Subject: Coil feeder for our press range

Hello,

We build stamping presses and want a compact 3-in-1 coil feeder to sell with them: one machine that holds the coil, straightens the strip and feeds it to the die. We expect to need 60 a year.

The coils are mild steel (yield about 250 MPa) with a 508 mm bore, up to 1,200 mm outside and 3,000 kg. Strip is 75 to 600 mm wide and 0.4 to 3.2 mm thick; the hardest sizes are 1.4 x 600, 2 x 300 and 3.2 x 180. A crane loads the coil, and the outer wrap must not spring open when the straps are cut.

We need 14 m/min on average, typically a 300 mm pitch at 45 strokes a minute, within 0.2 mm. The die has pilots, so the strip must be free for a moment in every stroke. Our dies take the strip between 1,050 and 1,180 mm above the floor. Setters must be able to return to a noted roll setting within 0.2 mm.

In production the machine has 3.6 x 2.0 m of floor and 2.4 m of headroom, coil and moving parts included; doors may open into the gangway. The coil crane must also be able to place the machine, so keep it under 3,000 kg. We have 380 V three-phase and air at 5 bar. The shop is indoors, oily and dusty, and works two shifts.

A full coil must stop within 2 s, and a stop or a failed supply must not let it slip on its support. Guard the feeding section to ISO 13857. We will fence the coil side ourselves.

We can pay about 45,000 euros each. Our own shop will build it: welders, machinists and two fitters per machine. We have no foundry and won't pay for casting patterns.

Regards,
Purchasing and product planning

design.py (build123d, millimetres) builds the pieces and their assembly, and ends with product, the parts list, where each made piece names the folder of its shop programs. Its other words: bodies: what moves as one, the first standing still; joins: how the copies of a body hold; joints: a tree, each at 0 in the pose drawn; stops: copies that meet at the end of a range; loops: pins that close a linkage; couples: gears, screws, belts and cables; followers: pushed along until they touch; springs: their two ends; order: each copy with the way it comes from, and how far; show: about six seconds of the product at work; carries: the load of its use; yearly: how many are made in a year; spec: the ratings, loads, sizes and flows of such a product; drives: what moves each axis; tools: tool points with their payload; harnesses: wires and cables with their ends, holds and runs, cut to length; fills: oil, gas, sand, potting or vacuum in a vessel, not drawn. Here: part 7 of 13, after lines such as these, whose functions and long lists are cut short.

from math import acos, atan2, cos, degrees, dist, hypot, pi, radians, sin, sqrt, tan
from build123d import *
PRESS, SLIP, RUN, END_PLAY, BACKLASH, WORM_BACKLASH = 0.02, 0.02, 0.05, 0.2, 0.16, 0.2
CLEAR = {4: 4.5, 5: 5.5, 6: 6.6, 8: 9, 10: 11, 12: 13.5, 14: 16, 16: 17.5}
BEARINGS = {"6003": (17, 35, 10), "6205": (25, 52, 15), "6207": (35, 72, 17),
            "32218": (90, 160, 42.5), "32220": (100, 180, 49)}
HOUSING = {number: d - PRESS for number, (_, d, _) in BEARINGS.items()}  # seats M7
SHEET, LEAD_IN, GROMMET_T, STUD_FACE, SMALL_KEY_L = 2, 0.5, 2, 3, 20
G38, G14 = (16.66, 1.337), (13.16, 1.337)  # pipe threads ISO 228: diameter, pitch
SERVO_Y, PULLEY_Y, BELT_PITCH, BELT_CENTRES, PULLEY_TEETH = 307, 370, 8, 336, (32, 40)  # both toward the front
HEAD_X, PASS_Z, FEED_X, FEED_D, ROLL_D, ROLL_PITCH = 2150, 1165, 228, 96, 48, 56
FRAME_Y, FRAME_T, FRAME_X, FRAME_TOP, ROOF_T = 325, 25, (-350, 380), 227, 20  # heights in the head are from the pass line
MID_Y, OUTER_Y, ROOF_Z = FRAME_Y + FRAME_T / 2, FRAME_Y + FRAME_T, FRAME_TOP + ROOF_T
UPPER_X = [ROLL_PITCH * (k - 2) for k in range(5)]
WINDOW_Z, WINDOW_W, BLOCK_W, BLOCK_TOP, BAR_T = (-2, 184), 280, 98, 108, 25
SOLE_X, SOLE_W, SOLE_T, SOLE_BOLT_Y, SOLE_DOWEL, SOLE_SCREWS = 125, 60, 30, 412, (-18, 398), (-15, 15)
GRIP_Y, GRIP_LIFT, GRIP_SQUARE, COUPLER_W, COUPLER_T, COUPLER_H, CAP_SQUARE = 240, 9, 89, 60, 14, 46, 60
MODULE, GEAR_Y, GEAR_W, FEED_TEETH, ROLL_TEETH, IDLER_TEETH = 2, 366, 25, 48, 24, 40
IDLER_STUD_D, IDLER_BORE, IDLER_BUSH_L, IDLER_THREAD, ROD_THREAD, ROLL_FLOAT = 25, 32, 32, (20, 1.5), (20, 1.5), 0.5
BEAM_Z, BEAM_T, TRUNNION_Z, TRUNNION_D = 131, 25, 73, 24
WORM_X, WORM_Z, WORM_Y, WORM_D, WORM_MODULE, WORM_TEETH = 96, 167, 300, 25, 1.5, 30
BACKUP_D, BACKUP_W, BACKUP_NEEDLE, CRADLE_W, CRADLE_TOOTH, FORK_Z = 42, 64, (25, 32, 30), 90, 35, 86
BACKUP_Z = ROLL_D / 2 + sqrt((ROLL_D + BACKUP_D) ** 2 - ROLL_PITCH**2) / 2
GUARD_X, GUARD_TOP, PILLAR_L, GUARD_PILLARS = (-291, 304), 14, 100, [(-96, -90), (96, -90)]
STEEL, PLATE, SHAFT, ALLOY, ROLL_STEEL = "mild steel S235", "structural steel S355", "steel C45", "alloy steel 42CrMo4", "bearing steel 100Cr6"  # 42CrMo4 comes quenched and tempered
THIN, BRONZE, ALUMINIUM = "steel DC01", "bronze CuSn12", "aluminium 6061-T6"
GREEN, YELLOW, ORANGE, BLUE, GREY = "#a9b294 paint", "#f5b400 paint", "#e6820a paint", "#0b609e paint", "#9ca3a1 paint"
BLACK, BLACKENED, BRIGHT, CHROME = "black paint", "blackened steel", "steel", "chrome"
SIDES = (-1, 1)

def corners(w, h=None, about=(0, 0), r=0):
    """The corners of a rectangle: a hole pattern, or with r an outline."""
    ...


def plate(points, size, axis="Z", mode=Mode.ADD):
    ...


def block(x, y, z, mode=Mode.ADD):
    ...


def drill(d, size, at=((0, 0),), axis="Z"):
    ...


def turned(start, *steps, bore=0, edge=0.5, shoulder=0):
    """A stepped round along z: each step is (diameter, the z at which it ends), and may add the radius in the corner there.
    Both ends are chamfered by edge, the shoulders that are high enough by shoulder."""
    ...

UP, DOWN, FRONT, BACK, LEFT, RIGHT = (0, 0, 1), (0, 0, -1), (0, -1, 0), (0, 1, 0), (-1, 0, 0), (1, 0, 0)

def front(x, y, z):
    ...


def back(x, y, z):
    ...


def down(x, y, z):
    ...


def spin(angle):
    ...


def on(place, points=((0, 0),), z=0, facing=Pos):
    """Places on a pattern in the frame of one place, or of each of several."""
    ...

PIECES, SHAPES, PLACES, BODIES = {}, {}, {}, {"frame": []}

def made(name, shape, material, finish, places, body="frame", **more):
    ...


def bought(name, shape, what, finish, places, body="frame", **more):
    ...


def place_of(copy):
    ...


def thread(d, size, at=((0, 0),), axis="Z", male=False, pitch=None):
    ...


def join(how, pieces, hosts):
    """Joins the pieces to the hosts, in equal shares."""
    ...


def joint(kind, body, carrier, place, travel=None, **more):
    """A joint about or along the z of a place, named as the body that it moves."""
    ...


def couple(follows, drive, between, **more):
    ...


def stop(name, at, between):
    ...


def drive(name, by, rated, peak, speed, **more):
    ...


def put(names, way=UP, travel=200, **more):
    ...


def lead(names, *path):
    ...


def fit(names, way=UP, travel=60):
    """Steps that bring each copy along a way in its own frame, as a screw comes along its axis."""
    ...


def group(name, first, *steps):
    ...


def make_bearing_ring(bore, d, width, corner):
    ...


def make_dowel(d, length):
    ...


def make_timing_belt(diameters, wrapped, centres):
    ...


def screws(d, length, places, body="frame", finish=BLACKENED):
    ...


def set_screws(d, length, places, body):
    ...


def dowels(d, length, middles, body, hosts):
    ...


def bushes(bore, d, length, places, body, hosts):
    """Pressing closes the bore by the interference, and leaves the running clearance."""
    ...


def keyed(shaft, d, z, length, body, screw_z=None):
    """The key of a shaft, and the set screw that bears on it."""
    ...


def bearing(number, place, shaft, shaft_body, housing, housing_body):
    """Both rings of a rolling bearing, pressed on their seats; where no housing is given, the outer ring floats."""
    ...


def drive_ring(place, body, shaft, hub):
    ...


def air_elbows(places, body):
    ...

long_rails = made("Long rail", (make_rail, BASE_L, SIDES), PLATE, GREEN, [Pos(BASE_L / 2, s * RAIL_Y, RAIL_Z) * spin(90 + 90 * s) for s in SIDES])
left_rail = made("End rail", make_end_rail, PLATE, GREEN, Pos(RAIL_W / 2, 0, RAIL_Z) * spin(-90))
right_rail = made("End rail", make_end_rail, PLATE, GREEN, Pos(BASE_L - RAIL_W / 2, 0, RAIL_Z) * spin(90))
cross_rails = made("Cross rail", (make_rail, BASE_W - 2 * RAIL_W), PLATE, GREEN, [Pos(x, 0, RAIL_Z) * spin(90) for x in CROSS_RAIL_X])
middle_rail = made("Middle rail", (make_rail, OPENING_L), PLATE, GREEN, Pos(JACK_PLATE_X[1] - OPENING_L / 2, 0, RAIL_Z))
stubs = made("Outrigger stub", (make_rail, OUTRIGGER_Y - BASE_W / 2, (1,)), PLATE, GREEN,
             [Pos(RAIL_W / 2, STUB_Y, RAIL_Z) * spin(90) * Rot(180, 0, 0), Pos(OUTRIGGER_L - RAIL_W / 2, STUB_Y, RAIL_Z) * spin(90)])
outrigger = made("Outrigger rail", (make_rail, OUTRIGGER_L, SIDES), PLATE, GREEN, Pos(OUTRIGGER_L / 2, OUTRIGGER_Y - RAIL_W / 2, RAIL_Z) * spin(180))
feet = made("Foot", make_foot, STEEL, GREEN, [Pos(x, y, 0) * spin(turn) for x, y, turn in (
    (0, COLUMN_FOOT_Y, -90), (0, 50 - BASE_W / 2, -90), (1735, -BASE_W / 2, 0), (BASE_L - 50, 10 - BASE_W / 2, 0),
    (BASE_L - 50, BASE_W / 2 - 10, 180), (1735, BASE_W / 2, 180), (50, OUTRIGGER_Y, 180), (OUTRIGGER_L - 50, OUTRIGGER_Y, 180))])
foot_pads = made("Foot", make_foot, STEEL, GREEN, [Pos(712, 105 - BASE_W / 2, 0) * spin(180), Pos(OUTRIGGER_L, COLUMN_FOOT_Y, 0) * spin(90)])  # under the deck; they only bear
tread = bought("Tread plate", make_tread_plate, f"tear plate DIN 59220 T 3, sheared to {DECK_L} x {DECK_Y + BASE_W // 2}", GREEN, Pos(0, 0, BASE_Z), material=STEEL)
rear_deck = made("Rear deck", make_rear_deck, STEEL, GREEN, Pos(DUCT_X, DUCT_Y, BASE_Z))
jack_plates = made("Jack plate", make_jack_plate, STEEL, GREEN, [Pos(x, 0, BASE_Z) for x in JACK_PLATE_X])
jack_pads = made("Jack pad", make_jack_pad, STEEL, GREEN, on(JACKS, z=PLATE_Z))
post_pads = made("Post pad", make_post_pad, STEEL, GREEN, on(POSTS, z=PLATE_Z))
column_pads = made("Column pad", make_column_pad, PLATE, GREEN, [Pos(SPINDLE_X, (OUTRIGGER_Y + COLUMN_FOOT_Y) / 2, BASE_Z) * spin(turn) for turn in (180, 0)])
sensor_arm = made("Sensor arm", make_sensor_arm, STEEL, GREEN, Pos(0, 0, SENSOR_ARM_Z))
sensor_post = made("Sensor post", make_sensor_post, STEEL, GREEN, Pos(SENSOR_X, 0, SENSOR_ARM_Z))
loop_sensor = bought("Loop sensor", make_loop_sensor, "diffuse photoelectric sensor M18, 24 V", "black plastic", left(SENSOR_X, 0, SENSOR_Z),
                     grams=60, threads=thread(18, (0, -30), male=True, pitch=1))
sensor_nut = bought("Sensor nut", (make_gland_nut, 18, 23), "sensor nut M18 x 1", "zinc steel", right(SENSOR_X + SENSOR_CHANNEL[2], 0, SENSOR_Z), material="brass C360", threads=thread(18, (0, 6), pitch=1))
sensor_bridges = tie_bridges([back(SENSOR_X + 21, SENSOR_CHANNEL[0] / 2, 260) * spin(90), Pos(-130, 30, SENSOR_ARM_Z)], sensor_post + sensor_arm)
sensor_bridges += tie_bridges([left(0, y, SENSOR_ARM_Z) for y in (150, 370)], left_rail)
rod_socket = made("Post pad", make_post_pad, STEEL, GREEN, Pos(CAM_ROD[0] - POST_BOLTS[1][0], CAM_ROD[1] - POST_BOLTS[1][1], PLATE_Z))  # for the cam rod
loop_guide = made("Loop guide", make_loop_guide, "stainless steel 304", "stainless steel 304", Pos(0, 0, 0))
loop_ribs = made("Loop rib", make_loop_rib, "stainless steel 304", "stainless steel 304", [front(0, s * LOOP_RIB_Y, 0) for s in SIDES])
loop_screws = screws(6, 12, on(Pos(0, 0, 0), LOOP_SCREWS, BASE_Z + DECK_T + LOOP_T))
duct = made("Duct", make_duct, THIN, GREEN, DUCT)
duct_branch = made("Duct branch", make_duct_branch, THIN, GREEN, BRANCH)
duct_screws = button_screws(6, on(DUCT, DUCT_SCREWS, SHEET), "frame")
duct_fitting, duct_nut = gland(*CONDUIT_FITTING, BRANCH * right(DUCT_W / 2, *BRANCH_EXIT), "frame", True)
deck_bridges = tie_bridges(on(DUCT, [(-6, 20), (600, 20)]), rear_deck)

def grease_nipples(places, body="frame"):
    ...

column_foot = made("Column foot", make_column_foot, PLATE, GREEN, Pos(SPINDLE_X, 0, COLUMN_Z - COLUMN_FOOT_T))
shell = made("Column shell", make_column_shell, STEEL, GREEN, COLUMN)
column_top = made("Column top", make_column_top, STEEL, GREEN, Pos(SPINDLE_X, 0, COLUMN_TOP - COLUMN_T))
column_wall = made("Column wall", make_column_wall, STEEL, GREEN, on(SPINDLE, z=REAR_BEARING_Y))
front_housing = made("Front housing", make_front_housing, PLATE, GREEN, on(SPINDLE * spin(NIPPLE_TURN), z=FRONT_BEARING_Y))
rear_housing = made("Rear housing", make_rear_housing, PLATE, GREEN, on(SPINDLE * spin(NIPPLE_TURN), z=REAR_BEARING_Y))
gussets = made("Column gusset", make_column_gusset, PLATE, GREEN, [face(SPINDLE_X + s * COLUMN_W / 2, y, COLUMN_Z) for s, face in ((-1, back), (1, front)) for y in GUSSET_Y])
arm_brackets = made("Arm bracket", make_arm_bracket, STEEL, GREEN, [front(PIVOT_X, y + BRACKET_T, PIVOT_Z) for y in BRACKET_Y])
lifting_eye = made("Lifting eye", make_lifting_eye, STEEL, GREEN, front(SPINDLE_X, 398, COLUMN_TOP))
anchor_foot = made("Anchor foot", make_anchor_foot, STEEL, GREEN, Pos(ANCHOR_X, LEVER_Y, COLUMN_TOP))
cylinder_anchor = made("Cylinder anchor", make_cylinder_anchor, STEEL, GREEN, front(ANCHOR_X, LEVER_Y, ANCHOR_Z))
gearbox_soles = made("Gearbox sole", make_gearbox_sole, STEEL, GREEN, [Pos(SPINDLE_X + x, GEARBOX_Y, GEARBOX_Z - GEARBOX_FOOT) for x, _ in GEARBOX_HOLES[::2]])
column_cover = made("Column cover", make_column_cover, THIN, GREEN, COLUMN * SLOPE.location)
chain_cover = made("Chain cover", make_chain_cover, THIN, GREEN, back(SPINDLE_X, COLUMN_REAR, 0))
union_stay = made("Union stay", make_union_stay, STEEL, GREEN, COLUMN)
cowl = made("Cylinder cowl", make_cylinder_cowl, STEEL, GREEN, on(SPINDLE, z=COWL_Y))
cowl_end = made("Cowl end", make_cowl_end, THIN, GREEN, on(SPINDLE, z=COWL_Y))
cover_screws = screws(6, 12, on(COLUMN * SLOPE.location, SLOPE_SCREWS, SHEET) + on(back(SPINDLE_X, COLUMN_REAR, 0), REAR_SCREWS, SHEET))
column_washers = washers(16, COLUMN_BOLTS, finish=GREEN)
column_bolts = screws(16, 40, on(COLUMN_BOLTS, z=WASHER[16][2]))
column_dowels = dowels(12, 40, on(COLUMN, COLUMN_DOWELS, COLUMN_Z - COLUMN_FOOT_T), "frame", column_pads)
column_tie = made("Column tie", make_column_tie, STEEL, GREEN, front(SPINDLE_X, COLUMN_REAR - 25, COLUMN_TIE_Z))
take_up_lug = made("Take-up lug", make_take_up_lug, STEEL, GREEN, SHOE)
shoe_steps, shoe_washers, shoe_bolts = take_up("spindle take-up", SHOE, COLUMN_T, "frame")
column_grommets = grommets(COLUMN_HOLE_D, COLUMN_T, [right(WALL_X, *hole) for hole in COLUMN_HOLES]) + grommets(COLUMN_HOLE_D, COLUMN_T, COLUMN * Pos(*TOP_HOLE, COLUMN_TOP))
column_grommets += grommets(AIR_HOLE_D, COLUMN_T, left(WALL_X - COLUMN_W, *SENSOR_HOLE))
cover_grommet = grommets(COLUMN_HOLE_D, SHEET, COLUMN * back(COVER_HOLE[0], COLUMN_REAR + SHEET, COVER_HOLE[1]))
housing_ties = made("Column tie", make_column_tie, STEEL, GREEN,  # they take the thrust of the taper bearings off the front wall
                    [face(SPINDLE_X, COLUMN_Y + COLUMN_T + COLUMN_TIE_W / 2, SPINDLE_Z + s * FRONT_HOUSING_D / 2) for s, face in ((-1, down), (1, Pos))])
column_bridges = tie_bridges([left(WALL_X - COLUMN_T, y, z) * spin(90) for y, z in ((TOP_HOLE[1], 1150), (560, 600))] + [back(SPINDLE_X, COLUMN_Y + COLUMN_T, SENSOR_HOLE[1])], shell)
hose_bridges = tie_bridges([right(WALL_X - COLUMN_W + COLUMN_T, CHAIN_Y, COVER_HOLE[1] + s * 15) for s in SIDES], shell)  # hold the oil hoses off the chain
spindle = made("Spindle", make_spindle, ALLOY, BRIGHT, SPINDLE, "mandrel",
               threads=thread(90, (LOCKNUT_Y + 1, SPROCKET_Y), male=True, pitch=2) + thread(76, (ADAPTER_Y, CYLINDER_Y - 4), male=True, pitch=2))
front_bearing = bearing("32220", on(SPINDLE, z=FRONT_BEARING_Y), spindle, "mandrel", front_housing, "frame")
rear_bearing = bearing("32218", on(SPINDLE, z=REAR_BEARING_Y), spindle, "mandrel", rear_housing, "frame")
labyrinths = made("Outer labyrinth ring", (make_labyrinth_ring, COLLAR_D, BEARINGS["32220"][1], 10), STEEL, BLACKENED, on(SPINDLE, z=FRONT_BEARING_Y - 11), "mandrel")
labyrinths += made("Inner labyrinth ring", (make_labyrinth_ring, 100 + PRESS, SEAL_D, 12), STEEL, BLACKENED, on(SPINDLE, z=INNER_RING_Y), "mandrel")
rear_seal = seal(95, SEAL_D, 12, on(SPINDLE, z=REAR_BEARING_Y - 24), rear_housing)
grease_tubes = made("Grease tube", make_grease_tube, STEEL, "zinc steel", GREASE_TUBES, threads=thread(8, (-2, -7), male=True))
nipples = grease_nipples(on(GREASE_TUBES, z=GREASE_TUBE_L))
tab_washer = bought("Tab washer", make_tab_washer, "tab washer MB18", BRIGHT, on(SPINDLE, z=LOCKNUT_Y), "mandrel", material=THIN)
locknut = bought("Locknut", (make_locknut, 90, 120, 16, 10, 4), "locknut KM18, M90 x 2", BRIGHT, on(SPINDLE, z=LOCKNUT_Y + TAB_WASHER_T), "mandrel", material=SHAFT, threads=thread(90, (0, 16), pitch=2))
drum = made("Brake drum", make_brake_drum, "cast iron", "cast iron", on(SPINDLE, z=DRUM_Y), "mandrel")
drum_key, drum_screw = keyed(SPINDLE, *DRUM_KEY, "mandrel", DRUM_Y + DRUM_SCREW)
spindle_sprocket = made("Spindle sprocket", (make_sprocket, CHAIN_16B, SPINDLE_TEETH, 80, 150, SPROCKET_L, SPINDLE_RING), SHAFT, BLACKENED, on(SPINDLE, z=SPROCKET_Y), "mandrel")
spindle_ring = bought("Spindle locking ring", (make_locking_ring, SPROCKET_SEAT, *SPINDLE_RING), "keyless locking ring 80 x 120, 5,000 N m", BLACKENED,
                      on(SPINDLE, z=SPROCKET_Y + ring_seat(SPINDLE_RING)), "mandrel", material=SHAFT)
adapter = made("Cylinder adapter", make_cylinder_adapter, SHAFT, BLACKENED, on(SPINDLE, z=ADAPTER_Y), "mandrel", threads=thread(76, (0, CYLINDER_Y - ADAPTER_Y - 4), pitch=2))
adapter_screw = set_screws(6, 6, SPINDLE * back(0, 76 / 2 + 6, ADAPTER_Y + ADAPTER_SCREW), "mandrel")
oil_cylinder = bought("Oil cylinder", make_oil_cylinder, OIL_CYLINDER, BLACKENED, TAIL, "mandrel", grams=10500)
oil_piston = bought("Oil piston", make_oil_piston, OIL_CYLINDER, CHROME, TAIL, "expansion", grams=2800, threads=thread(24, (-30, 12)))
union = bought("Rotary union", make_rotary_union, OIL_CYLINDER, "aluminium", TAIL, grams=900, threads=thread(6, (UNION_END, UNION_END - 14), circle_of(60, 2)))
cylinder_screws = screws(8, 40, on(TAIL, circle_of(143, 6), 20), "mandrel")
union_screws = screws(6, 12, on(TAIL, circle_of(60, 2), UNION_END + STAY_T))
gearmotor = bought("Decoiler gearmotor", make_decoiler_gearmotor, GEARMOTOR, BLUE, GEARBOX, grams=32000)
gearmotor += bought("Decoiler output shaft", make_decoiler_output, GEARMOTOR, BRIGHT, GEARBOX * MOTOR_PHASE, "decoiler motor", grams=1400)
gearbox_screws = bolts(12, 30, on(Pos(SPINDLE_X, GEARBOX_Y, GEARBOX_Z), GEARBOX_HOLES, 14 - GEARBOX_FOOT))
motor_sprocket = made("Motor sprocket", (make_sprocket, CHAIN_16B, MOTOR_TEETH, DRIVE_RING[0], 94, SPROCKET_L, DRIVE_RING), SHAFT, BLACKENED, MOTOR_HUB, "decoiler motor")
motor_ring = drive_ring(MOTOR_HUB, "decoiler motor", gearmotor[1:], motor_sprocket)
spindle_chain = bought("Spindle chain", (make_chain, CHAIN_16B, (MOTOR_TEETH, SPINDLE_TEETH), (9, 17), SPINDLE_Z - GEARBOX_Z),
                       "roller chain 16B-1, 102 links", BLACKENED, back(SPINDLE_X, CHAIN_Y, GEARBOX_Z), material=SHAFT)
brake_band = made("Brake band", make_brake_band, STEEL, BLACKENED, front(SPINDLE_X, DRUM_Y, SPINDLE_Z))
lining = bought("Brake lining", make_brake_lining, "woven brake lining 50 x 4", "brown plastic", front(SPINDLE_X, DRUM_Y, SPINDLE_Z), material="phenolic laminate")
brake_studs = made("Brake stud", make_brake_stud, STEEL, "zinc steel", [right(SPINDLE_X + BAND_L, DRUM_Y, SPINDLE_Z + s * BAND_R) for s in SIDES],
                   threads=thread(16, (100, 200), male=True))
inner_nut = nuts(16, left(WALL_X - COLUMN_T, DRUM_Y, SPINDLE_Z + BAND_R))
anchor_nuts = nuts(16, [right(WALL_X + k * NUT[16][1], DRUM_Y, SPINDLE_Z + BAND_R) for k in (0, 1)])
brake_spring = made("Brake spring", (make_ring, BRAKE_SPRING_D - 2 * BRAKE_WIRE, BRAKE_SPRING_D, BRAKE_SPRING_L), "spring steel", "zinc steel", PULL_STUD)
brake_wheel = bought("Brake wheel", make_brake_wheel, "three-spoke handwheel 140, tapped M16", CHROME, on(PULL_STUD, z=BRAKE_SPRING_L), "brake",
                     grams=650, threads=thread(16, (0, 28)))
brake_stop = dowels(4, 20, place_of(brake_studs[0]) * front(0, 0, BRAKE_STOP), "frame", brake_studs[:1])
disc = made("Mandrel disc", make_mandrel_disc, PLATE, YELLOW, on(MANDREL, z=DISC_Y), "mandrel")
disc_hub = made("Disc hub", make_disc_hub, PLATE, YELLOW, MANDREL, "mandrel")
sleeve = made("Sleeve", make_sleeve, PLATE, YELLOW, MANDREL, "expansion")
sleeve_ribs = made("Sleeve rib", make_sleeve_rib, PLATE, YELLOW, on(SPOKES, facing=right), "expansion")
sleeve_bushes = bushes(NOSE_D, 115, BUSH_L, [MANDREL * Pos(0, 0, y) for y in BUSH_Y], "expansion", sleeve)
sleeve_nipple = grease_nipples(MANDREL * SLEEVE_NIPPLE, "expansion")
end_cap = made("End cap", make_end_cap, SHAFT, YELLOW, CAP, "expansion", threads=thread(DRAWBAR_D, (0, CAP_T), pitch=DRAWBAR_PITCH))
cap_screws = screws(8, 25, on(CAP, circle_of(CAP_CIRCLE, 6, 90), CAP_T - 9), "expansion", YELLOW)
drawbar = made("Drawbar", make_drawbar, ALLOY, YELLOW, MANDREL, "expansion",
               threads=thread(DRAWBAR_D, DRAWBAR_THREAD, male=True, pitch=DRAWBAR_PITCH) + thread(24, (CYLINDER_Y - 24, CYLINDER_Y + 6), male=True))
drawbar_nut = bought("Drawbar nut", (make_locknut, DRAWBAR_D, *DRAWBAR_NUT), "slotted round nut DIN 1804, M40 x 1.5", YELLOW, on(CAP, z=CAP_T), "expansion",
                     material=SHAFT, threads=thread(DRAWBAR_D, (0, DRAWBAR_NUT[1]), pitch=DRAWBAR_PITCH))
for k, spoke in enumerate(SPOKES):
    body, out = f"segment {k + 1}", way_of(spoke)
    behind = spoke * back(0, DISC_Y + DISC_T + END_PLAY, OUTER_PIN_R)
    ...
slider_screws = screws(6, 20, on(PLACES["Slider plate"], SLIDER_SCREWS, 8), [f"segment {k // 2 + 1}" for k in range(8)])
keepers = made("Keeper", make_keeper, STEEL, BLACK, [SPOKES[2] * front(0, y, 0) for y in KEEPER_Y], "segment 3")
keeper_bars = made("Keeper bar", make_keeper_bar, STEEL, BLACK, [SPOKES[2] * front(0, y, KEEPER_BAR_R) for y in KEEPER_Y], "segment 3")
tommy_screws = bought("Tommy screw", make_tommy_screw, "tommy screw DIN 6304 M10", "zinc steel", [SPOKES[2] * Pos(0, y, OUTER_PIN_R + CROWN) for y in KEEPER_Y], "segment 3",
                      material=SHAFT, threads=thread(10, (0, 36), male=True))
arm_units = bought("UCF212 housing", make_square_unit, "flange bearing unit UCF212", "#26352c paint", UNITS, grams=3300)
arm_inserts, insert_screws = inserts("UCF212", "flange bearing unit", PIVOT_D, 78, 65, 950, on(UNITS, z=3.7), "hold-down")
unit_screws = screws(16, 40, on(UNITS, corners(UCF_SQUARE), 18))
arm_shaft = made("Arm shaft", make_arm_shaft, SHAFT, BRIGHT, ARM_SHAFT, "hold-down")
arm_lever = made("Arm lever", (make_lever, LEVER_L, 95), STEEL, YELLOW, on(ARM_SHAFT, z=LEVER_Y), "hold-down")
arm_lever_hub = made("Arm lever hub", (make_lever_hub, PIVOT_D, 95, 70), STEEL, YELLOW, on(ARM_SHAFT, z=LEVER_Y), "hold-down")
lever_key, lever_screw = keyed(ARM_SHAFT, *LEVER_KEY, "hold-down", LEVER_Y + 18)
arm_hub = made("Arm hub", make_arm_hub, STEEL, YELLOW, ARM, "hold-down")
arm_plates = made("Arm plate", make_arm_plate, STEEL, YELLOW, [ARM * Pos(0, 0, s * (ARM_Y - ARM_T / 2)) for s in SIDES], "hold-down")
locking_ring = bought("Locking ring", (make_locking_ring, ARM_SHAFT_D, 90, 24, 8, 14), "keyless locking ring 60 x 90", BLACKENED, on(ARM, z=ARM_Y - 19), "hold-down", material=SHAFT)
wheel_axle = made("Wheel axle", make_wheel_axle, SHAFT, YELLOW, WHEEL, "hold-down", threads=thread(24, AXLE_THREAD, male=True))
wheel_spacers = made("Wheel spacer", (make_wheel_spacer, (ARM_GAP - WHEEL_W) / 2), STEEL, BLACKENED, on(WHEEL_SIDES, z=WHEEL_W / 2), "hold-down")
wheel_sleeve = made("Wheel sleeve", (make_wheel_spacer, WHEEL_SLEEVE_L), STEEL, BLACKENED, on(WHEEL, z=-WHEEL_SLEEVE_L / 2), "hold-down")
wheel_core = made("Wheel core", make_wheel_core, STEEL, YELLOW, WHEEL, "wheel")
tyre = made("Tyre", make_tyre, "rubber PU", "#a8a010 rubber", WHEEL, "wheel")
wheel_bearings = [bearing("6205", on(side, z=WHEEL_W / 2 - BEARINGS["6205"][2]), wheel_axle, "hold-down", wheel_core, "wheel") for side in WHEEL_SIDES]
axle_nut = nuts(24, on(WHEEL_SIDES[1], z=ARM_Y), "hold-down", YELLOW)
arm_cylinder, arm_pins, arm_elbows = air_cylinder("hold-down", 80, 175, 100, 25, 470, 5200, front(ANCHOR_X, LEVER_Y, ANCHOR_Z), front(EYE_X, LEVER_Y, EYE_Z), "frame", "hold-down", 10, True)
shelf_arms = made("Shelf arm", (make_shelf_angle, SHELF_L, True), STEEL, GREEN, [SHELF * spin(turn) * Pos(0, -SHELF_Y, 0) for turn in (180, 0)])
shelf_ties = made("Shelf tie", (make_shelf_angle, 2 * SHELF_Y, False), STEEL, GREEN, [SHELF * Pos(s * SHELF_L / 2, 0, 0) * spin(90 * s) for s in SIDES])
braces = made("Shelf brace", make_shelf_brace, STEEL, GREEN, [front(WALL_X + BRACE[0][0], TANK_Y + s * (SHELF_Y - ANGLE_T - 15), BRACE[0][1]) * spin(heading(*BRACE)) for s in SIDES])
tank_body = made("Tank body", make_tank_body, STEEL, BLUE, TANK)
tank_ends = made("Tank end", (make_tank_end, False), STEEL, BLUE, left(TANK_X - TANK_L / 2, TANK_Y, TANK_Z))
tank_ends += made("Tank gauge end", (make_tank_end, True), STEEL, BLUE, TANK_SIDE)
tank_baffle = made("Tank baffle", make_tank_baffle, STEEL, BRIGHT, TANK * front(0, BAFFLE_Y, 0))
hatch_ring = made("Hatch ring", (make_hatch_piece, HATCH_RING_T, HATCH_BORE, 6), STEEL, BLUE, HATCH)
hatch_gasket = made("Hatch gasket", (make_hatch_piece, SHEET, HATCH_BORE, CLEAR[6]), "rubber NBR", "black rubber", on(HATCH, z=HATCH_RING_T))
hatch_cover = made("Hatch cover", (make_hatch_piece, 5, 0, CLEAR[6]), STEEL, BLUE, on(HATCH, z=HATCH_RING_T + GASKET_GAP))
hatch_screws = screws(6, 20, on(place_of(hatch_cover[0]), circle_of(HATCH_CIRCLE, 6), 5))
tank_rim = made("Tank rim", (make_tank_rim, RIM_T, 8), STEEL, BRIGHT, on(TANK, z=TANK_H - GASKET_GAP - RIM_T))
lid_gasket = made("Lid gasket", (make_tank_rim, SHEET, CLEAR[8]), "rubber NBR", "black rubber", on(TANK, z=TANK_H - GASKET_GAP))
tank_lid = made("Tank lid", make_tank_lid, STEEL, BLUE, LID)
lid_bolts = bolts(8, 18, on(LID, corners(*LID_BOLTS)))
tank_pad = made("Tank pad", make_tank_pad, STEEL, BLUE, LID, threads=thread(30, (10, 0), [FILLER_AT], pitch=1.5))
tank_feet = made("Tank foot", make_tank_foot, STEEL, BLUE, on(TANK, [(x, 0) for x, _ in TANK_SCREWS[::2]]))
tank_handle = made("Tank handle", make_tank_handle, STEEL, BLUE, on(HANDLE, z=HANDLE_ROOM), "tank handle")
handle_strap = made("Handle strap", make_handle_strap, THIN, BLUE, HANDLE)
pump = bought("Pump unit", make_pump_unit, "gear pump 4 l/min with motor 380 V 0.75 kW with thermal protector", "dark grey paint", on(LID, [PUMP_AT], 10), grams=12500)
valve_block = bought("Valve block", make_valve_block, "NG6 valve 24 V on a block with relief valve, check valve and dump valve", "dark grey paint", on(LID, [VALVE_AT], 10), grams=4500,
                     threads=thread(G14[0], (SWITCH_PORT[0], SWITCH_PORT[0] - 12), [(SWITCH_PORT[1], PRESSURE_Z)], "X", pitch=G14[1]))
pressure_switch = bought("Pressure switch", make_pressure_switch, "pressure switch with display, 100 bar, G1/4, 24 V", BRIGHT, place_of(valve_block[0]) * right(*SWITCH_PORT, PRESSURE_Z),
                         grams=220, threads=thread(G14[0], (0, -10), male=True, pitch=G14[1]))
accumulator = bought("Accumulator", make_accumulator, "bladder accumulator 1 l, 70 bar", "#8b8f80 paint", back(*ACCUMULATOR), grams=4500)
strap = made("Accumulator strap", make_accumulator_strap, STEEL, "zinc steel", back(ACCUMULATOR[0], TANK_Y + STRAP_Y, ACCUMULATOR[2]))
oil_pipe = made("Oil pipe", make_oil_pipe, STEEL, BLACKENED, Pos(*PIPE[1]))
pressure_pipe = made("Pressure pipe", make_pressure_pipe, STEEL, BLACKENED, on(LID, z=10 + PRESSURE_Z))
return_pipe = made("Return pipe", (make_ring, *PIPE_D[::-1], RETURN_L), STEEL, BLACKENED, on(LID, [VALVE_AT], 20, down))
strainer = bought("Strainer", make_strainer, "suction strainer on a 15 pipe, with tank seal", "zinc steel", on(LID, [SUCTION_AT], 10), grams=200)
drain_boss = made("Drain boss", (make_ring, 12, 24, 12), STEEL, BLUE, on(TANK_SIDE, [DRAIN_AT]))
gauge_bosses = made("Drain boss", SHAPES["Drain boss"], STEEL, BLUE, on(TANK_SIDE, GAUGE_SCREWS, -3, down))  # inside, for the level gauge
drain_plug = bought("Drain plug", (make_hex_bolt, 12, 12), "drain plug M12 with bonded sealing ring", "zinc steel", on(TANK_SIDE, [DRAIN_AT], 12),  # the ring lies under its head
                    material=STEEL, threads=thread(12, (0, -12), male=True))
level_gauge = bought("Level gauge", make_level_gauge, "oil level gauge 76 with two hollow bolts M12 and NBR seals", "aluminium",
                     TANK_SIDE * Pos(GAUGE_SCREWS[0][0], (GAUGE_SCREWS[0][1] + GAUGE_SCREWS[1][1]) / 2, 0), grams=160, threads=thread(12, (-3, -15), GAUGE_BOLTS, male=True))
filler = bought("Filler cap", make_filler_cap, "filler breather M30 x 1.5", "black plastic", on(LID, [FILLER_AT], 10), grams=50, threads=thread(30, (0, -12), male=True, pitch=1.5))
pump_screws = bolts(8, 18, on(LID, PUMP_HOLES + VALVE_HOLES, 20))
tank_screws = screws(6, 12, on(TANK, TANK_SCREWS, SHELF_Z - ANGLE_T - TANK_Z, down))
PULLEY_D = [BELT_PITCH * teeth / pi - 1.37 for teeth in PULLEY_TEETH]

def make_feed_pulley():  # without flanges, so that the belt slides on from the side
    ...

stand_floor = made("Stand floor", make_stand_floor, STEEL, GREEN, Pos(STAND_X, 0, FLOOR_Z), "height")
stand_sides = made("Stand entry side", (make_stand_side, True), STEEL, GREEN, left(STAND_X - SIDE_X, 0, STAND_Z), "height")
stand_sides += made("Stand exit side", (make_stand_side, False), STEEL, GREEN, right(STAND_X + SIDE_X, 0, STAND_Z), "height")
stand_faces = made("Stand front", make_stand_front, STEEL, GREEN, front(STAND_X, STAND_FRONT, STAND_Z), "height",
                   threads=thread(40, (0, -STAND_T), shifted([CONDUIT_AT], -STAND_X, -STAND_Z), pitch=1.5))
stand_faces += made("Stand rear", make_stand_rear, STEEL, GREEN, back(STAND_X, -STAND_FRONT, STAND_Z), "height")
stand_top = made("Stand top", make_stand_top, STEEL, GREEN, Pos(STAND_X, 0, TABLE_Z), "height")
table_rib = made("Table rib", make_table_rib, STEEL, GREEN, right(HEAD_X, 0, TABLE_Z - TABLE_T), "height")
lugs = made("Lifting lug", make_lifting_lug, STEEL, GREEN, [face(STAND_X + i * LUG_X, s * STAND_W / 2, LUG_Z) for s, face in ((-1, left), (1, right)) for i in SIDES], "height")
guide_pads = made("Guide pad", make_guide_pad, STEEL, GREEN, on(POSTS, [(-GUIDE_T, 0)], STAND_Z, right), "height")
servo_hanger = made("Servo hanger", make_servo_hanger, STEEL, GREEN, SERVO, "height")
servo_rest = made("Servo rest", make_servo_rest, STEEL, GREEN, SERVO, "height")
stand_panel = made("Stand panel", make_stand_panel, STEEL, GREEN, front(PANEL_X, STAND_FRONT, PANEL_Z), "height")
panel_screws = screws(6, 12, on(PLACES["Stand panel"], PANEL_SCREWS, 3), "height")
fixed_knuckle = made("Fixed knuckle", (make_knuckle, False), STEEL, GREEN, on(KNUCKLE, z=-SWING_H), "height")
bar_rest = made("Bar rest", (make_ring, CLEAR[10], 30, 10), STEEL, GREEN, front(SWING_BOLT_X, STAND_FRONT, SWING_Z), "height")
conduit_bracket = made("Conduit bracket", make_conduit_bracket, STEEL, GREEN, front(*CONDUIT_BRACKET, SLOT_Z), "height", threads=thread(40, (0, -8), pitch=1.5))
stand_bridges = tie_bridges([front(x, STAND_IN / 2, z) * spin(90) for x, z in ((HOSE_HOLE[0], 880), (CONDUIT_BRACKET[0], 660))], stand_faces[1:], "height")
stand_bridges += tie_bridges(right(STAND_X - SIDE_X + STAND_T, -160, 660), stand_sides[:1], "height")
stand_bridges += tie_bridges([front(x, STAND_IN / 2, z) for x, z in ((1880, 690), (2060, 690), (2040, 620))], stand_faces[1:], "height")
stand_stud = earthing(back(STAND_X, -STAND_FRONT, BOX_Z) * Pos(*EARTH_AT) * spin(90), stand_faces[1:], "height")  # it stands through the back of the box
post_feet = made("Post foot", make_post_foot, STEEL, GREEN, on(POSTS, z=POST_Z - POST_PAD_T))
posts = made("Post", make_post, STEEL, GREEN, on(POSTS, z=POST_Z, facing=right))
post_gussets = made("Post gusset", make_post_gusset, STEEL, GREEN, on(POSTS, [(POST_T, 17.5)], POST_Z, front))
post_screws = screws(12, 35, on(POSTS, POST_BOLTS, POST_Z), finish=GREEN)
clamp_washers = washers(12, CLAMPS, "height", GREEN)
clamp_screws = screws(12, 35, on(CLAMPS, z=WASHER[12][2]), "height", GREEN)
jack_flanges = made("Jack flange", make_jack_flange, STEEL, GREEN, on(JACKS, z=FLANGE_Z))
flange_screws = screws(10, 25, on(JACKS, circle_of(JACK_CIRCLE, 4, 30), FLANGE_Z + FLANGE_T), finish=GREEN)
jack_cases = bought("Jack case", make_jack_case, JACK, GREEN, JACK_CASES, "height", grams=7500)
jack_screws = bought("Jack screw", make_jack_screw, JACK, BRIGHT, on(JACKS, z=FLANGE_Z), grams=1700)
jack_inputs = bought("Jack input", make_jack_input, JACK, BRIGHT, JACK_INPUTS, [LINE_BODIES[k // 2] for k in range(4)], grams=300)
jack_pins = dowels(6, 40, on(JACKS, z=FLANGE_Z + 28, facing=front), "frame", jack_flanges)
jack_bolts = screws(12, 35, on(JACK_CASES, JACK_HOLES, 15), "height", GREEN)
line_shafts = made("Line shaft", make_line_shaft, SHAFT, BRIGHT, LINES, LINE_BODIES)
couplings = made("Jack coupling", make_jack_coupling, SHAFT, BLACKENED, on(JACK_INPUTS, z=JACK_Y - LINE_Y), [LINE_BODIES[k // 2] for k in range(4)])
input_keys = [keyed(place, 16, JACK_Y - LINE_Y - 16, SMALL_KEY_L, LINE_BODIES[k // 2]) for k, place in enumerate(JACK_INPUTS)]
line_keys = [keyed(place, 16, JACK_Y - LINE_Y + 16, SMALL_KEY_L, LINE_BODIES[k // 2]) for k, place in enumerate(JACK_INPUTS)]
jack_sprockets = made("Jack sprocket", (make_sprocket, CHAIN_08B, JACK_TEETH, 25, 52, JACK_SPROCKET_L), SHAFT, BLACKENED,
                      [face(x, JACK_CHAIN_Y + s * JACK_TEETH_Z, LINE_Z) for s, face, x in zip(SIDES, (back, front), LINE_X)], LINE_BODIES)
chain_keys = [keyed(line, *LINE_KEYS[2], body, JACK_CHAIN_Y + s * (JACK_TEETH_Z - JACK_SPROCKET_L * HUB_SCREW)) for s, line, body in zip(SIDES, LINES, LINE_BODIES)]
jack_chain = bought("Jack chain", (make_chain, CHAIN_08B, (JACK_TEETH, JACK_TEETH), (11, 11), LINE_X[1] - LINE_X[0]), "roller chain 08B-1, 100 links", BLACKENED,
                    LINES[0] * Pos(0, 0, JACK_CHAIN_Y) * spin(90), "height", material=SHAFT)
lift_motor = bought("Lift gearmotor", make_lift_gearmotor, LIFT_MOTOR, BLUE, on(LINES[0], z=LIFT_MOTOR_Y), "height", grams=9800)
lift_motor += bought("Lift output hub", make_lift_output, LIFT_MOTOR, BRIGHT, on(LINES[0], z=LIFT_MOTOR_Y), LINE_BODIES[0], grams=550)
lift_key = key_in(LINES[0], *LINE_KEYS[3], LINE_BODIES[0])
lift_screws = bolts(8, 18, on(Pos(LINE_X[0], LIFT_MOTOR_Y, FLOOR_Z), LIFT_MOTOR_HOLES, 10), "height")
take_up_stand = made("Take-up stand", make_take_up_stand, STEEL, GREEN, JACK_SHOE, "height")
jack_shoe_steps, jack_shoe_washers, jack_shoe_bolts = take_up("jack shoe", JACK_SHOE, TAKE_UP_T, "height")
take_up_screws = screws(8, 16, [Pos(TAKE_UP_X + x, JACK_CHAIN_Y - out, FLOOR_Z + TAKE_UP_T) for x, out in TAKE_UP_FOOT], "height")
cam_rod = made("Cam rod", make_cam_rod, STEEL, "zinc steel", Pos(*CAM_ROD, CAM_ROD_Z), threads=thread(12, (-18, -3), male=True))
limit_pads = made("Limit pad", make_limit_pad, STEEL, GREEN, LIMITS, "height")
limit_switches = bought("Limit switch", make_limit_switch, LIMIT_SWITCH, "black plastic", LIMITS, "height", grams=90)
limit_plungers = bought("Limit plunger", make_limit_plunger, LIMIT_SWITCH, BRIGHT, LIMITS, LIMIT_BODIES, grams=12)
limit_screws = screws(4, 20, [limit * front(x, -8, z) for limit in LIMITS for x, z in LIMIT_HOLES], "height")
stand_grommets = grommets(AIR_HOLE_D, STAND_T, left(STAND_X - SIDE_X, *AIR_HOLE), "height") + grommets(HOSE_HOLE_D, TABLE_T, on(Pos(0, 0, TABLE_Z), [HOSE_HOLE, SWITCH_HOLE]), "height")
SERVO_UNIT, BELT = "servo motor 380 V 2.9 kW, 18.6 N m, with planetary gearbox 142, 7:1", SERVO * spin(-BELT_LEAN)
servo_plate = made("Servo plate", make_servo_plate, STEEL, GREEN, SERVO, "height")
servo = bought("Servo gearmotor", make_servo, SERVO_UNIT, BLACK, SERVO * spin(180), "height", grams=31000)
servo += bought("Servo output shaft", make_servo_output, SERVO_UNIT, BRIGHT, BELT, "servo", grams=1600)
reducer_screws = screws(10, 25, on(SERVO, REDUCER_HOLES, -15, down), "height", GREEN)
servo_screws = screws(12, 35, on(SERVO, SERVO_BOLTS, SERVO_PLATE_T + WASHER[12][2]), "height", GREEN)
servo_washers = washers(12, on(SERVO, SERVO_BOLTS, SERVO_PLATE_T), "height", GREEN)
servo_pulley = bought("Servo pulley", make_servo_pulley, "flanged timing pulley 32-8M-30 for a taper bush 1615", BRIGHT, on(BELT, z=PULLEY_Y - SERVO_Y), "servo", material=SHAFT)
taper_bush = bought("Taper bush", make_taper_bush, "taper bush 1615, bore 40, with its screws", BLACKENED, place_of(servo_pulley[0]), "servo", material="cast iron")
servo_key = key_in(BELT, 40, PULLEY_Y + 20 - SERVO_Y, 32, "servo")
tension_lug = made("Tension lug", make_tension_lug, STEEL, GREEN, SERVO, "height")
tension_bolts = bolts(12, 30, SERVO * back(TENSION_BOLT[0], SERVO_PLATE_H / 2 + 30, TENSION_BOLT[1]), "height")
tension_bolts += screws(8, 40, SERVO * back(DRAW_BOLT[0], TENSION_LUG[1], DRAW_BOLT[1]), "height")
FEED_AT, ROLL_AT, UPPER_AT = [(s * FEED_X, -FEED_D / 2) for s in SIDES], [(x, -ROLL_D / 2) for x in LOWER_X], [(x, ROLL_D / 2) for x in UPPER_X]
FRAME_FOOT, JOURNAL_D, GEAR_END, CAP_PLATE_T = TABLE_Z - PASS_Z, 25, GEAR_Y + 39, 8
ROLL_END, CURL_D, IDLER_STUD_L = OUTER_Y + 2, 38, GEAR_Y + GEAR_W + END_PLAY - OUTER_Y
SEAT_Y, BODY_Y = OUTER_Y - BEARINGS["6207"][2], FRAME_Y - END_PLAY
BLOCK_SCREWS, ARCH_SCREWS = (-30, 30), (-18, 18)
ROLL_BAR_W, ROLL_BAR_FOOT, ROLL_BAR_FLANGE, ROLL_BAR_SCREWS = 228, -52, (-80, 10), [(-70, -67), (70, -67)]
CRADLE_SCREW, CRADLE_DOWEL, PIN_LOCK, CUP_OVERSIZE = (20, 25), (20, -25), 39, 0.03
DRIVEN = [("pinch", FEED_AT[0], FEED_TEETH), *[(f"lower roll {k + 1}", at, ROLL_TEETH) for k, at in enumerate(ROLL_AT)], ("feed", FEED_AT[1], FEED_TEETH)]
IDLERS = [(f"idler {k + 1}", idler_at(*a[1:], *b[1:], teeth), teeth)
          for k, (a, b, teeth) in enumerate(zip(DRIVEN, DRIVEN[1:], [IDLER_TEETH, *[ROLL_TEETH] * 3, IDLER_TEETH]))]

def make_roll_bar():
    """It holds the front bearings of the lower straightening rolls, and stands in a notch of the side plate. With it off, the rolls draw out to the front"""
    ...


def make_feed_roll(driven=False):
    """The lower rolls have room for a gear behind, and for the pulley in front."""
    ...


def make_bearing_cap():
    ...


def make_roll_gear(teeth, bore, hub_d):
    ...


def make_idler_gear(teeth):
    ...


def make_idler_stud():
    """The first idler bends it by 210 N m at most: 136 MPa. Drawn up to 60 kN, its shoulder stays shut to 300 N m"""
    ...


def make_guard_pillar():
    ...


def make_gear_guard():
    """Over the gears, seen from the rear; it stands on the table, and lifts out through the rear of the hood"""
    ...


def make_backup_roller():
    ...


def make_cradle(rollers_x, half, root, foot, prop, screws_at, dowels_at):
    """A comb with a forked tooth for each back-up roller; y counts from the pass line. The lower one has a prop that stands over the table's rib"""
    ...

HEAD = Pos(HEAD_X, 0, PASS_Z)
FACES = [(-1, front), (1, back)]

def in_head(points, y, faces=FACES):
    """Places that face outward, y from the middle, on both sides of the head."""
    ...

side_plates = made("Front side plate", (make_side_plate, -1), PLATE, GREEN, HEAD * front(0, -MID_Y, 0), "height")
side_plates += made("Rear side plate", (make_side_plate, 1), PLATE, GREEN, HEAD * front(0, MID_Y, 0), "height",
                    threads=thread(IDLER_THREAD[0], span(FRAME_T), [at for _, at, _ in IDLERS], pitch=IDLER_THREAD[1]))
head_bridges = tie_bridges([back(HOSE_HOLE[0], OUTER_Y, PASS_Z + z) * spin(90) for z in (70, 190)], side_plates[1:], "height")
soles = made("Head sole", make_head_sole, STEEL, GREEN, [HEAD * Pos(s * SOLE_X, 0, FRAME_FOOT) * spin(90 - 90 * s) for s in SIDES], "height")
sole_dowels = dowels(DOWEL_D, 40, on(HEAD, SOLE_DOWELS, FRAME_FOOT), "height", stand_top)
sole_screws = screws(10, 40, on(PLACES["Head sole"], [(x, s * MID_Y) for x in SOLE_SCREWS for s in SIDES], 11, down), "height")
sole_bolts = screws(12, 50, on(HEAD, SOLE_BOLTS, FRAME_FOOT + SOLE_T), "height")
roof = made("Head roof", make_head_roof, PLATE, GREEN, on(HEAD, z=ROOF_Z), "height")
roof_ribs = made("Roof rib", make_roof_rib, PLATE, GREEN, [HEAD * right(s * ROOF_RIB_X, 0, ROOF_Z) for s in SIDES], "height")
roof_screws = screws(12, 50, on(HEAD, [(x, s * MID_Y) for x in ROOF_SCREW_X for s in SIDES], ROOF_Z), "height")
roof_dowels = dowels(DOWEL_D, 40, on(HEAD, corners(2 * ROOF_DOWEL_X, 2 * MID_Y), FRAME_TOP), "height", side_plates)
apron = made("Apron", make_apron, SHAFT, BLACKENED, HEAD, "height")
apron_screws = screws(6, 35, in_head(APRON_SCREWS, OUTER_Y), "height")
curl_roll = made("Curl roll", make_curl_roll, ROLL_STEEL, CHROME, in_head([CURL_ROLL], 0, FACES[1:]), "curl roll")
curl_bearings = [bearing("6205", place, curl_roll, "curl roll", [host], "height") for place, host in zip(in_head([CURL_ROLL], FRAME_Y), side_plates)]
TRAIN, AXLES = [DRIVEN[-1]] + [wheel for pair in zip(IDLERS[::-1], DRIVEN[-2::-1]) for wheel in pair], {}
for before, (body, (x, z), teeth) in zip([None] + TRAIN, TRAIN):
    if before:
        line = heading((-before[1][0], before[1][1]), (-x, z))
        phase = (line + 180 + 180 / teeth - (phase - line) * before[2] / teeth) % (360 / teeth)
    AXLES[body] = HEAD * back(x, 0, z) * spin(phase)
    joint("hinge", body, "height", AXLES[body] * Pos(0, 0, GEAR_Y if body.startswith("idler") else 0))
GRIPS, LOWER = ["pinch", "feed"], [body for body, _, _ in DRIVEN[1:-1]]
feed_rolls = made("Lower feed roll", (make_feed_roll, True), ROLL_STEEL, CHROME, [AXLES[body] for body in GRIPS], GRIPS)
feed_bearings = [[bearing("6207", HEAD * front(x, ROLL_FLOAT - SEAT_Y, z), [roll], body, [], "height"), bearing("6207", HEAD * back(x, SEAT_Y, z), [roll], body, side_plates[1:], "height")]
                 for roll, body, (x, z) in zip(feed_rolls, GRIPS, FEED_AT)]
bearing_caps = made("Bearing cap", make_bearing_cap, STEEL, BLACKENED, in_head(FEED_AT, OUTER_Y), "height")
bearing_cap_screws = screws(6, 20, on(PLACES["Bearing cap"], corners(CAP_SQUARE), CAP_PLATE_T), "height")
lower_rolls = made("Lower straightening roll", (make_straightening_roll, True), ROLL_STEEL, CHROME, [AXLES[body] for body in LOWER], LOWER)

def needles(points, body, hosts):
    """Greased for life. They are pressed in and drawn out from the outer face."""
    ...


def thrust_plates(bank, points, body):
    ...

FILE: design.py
def backups(bank, s, rolls, roll_bodies, body, rollers_x, *sizes):
    """Rollers that nest between the rolls of the lower (s = -1) or upper bank, and prop them at the middle. Gives their cradle and the steps that fill it.
    The heaviest strip puts 17 kN on a roller; its two needle cups are rated 25 kN each, and last 5,000 hours at that."""
    cradle = made(f"{bank.capitalize()} cradle", (make_cradle, rollers_x, *sizes), SHAFT, BLACKENED, HEAD * Rot(90 * s, 0, 0), body)
    (bore, d, width), steps = BACKUP_NEEDLE, []
    locks = set_screws(6, 6, on(place_of(cradle[0]), [(x, BACKUP_Z - bore / 2 - 6) for x in rollers_x], PIN_LOCK, front), body)
    for k, place in enumerate(in_head([(x, s * BACKUP_Z) for x in rollers_x], 0, FACES[1:])):
        name, n = f"{bank} back-up {k + 1}", min(k, len(rolls) - 1)
        roller = made("Back-up roller", make_backup_roller, ROLL_STEEL, BRIGHT, place, name)
        cups = bought("Needle cup", (make_bearing_ring, bore + 0.04, d + CUP_OVERSIZE, width, 0.8), "sealed drawn cup needle bearing HK2530-2RS, 25 x 32 x 30", BRIGHT,
                      on([place, place * down(0, 0, 0)], z=BACKUP_W / 2 - 1 - width), name, grams=48)
        pin = bought("Back-up pin", (make_dowel, bore + PRESS / 2, CRADLE_W), "hardened dowel pin 25 m6 x 90", BRIGHT, on(place, z=-CRADLE_W / 2), body, material=ROLL_STEEL)
        join("press", cups + pin, 2 * roller + cradle)
        joint("hinge", name, body, place)
        couple(name, roll_bodies[n], roller + [rolls[n]], friction=True)
        steps += group(name, roller, fit(cups)) + put([f"@{name}"], (0, 0, -s), 60) + fit(pin, UP, 100)
    return cradle, group(f"{bank} cradle", cradle, steps, fit(locks))


roll_bar = made("Roll bar", make_roll_bar, PLATE, GREEN, place_of(side_plates[0]), "height")
roll_bar_screws = screws(10, 25, in_head(ROLL_BAR_SCREWS, OUTER_Y + ROLL_BAR_FLANGE[1], FACES[:1]), "height", GREEN)
lower_needles, lower_thrust = needles(ROLL_AT, "height", roll_bar + side_plates[1:]), thrust_plates("Lower", ROLL_AT, "height")
lower_cradle, lower_cradle_steps = backups("lower", -1, lower_rolls, LOWER, "height", UPPER_X, SOLE_X + SOLE_W / 2, FORK_Z, -FRAME_FOOT - SOLE_T, SOLE_T,
                                           *[[(s * (SOLE_X + x), s * y) for s in SIDES] for x, y in (CRADLE_SCREW, CRADLE_DOWEL)])
lower_cradle_screws = screws(8, 40, on(PLACES["Head sole"], [CRADLE_SCREW], SOLE_T + BAR_T), "height")
lower_cradle_dowels = dowels(6, 40, on(PLACES["Head sole"], [CRADLE_DOWEL], SOLE_T), "height", soles)
gears, gear_keys, gear_screws, idler_studs, idler_bushes = {}, [], [], [], []
for body, _, teeth in DRIVEN:
    name, bore, hub_d = ("Feed gear", 30, 56) if teeth == FEED_TEETH else ("Roll gear", 20, 40)
    gears[body], = made(name, (make_roll_gear, teeth, bore, hub_d), ALLOY, BLACKENED, on(AXLES[body], z=GEAR_Y), body)
    key, screw = keyed(AXLES[body], bore, GEAR_Y + 20, 32, body, GEAR_Y + 31)
    gear_keys += key
    gear_screws += screw
for body, _, teeth in IDLERS:
    gears[body], = made("Large idler" if teeth == IDLER_TEETH else "Small idler", (make_idler_gear, teeth), ALLOY, BLACKENED, on(AXLES[body], z=GEAR_Y), body)
    idler_bushes += bushes(IDLER_STUD_D, IDLER_BORE, IDLER_BUSH_L, on(AXLES[body], z=GEAR_Y + GEAR_W - IDLER_BUSH_L), body, [gears[body]])
    idler_studs += made("Idler stud", make_idler_stud, ALLOY, BRIGHT, on(AXLES[body], z=OUTER_Y), "height", threads=thread(IDLER_THREAD[0], (-3, -24), male=True, pitch=IDLER_THREAD[1]))
head_nipples = grease_nipples(on(PLACES["Idler stud"], z=IDLER_STUD_L + 7), "height")
for (driver, _, driver_teeth), (body, _, teeth) in zip(TRAIN, TRAIN[1:]):
    couple(body, driver, [gears[body], gears[driver]], ratio=-driver_teeth / teeth)
feed_pulley = bought("Feed pulley", make_feed_pulley, "timing pulley 40-8M-30 without flanges, bored for a locking ring", BRIGHT, on(AXLES["feed"], z=-PULLEY_Y, facing=down), "feed", material=SHAFT)
feed_ring = drive_ring(place_of(feed_pulley[0]), "feed", feed_rolls[1:], feed_pulley)
belt = bought("Timing belt", (make_timing_belt, PULLEY_D, (16, 21), BELT_CENTRES), "polyurethane timing belt with carbon cord, 960-8M-30", "black rubber", on(BELT, z=PULLEY_Y + 20 - SERVO_Y), "height", grams=160)
guard_pillars = bought("Guard pillar", make_guard_pillar, f"hexagon spacer M6 x {PILLAR_L}, male and female", "zinc steel", in_head(GUARD_PILLARS, OUTER_Y, FACES[1:]), "height",
                       material=STEEL, threads=thread(6, (0, -12), male=True) + thread(6, (PILLAR_L, PILLAR_L - 14)))
gear_guard = made("Gear guard", make_gear_guard, THIN, YELLOW, HEAD * back(0, OUTER_Y + PILLAR_L + SHEET, 0), "height")
guard_screws = screws(6, 12, on(PLACES["Gear guard"], GUARD_PILLARS), "height")
couple("servo", "feed", servo_pulley + feed_pulley, belt=belt[0])  # it pulls 3 kN at the rated torque
drive("feed", servo, 153, 370, 2050)


# ---- Head: upper pinch and feed rolls
GRIP_PORTS = [(-18, 13), (18, 65)]


def make_slide_block():
    with BuildPart() as p:
        block(BLOCK_W, (4 - FEED_D / 2, BLOCK_TOP - FEED_D / 2), (-FRAME_T, 0.1))
        drill(HOUSING["6207"], (-BEARINGS["6207"][2], 1))  # housing seat 6207
        drill(62, (-FRAME_T, 0))
        drill(6, (-18, 1), corners(CAP_SQUARE))
        drill(8, (BLOCK_TOP - FEED_D / 2 - 20, BLOCK_TOP), [(x, -FRAME_T / 2) for x in BLOCK_SCREWS], "Y")
    return p.part


def make_grip_bar():
    holes = [(x, s * MID_Y) for x in BLOCK_SCREWS for s in SIDES]
    with BuildPart() as p:
        block(BLOCK_W - 2, 2 * OUTER_Y, (0, BAR_T))
        drill(CLEAR[8], (0, BAR_T), holes)
        drill(6, (BAR_T - 18, BAR_T), [hole for s in SIDES for hole in corners(42, about=(0, s * GRIP_Y))])
    return p.part


def make_rod_coupler():
    with BuildPart() as p:
        turned(0, (44, COUPLER_H), edge=1)
        block(COUPLER_W, COUPLER_W, (0, COUPLER_T))
        drill(ROD_THREAD[0], (COUPLER_H - 30, COUPLER_H))  # rod thread M20x1.5
        drill(CLEAR[6], (0, COUPLER_T), corners(42))
        drill(11, (7, COUPLER_T), corners(42))
    return p.part


def make_grip_cylinder():
    with BuildPart() as p:
        plate(corners(114, r=10), (0, 77))
        drill(100, (25, 46 + GRIP_LIFT))
        drill(25.1, (0, 25))
        drill(CLEAR[8], (0, 77), corners(GRIP_SQUARE))
        drill(G38[0], (-57, -44.5), GRIP_PORTS, "Y")  # G3/8 port
    return p.part


def make_grip_rod():
    shoulder = BLOCK_TOP + BAR_T + COUPLER_H - ROOF_Z
    with BuildPart() as p:
        turned(shoulder - 22, (ROD_THREAD[0], shoulder), (25, 26), (99.9, 46))
    return p.part


GRIP_CYLINDER, GRIP_ORDER, GRIP_CLOSING, grip_elbows = "compact air cylinder 100 x 10", [], [], {}
for body, (x, _), lower in zip(GRIPS, FEED_AT, feed_rolls):
    slide, turning, at = f"{body} grip", f"upper {body} roll", [(x, FEED_D / 2)]
    columns = on(HEAD, [(x, s * GRIP_Y) for s in SIDES])
    roll = made("Upper feed roll", make_feed_roll, ROLL_STEEL, CHROME, in_head(at, 0, FACES[1:]), turning)
    blocks = made("Slide block", make_slide_block, SHAFT, GREEN, in_head(at, OUTER_Y), slide)
    rings = [bearing("6207", place, roll, turning, [host], slide) for place, host in zip(in_head(at, SEAT_Y), blocks)]
    bar = made("Grip bar", make_grip_bar, STEEL, GREEN, HEAD * Pos(x, 0, BLOCK_TOP), slide)
    bar_screws = screws(8, 40, on(HEAD, [(x + u, s * MID_Y) for u in BLOCK_SCREWS for s in SIDES], BLOCK_TOP + BAR_T), slide)
    couplers = made("Rod coupler", make_rod_coupler, SHAFT, BLACKENED, on(columns, z=BLOCK_TOP + BAR_T), slide, threads=thread(ROD_THREAD[0], (COUPLER_H, COUPLER_H - 25), pitch=ROD_THREAD[1]))
    coupler_screws = screws(6, 20, on(columns, corners(42), BLOCK_TOP + BAR_T + 7), slide)
    caps = made("Bearing cap", make_bearing_cap, STEEL, BLACKENED, in_head(at, OUTER_Y + 0.1), slide)
    block_screws = screws(6, 20, on(in_head(at, OUTER_Y + 0.1), corners(CAP_SQUARE), CAP_PLATE_T), slide)
    seats = [column * Pos(0, 0, ROOF_Z) * spin(turn) for column, turn in zip(columns, (180, 0))]
    cases = bought("Grip cylinder", make_grip_cylinder, GRIP_CYLINDER, "aluminium", seats, "height", grams=1900, threads=thread(G38[0], (-57, -44.5), GRIP_PORTS, "Y", pitch=G38[1]))
    grip_elbows[body] = air_elbows([seat * front(u, -57, z) * spin(-90) for u, z in GRIP_PORTS for seat in seats], "height")
    rods = bought("Grip rod", make_grip_rod, GRIP_CYLINDER, BLACKENED, on(columns, z=ROOF_Z), slide, grams=700,
                  threads=thread(ROD_THREAD[0], (BLOCK_TOP + BAR_T + COUPLER_H - ROOF_Z, BLOCK_TOP + BAR_T + COUPLER_H - ROOF_Z - 22), male=True, pitch=ROD_THREAD[1]))
    joint("slide", slide, "height", HEAD * Pos(x, 0, FEED_D / 2), (0, GRIP_LIFT))
    joint("hinge", turning, slide, place_of(roll[0]))
    stop(slide, 0, roll + [lower])
    stop(slide, GRIP_LIFT, [rods[0], cases[0]])
    couple(turning, body, roll + [lower], friction=True)
    drive(slide, [cases[0], rods[0]], 7200, 7700, 100)
    GRIP_ORDER += group(slide, roll, fit(blocks), put(rings[0], FRONT), put(rings[1], BACK), put(bar), fit(bar_screws + couplers), fit(coupler_screws))
    GRIP_ORDER += lead([f"@{slide}"], (0, 0, 2), (0, -800, 0)) + fit(caps) + fit(block_screws)
    GRIP_CLOSING += put([cases[0], rods[0]]) + put([cases[1], rods[1]]) + fit(screws(8, 90, on(columns, corners(GRIP_SQUARE), ROOF_Z + 77), "height"), UP, 100) + fit(grip_elbows[body], UP, 20)


# ---- Head: upper bank, its four worm adjusters and the pilot release
# Strip of 3.2 x 180 and 250 MPa lifts the bank with 49 kN and takes 2 kN to pull: 15 kN on the inner bearing blocks, whose needles bear 72 kN at rest; in the trunnion bars 82 MPa at the screws and 144 at the waist.
# A deeper entry tips the bank with up to 1.4 kN m; four gibs of 116 take that into the side plates with 8 kN each, and leave it 0.05 degrees of play.
# The eccentrics stand at dead centre then; closing them on that strip takes 105 N m, of the 192 that 4.9 bar give on the rod side of the cylinder.
BAR_SIZE, WORM_LEAD, WORM_BLOCK = (45, 40), pi * WORM_MODULE, (42, 20, 48)
WHEEL_Z, WORM_WHEEL_W, WORM_L, SCREW_THREAD = WORM_Z - BEAM_Z, 14, 28, (TRUNNION_Z - BAR_SIZE[1] / 2 - BEAM_Z, -BEAM_T - 13)
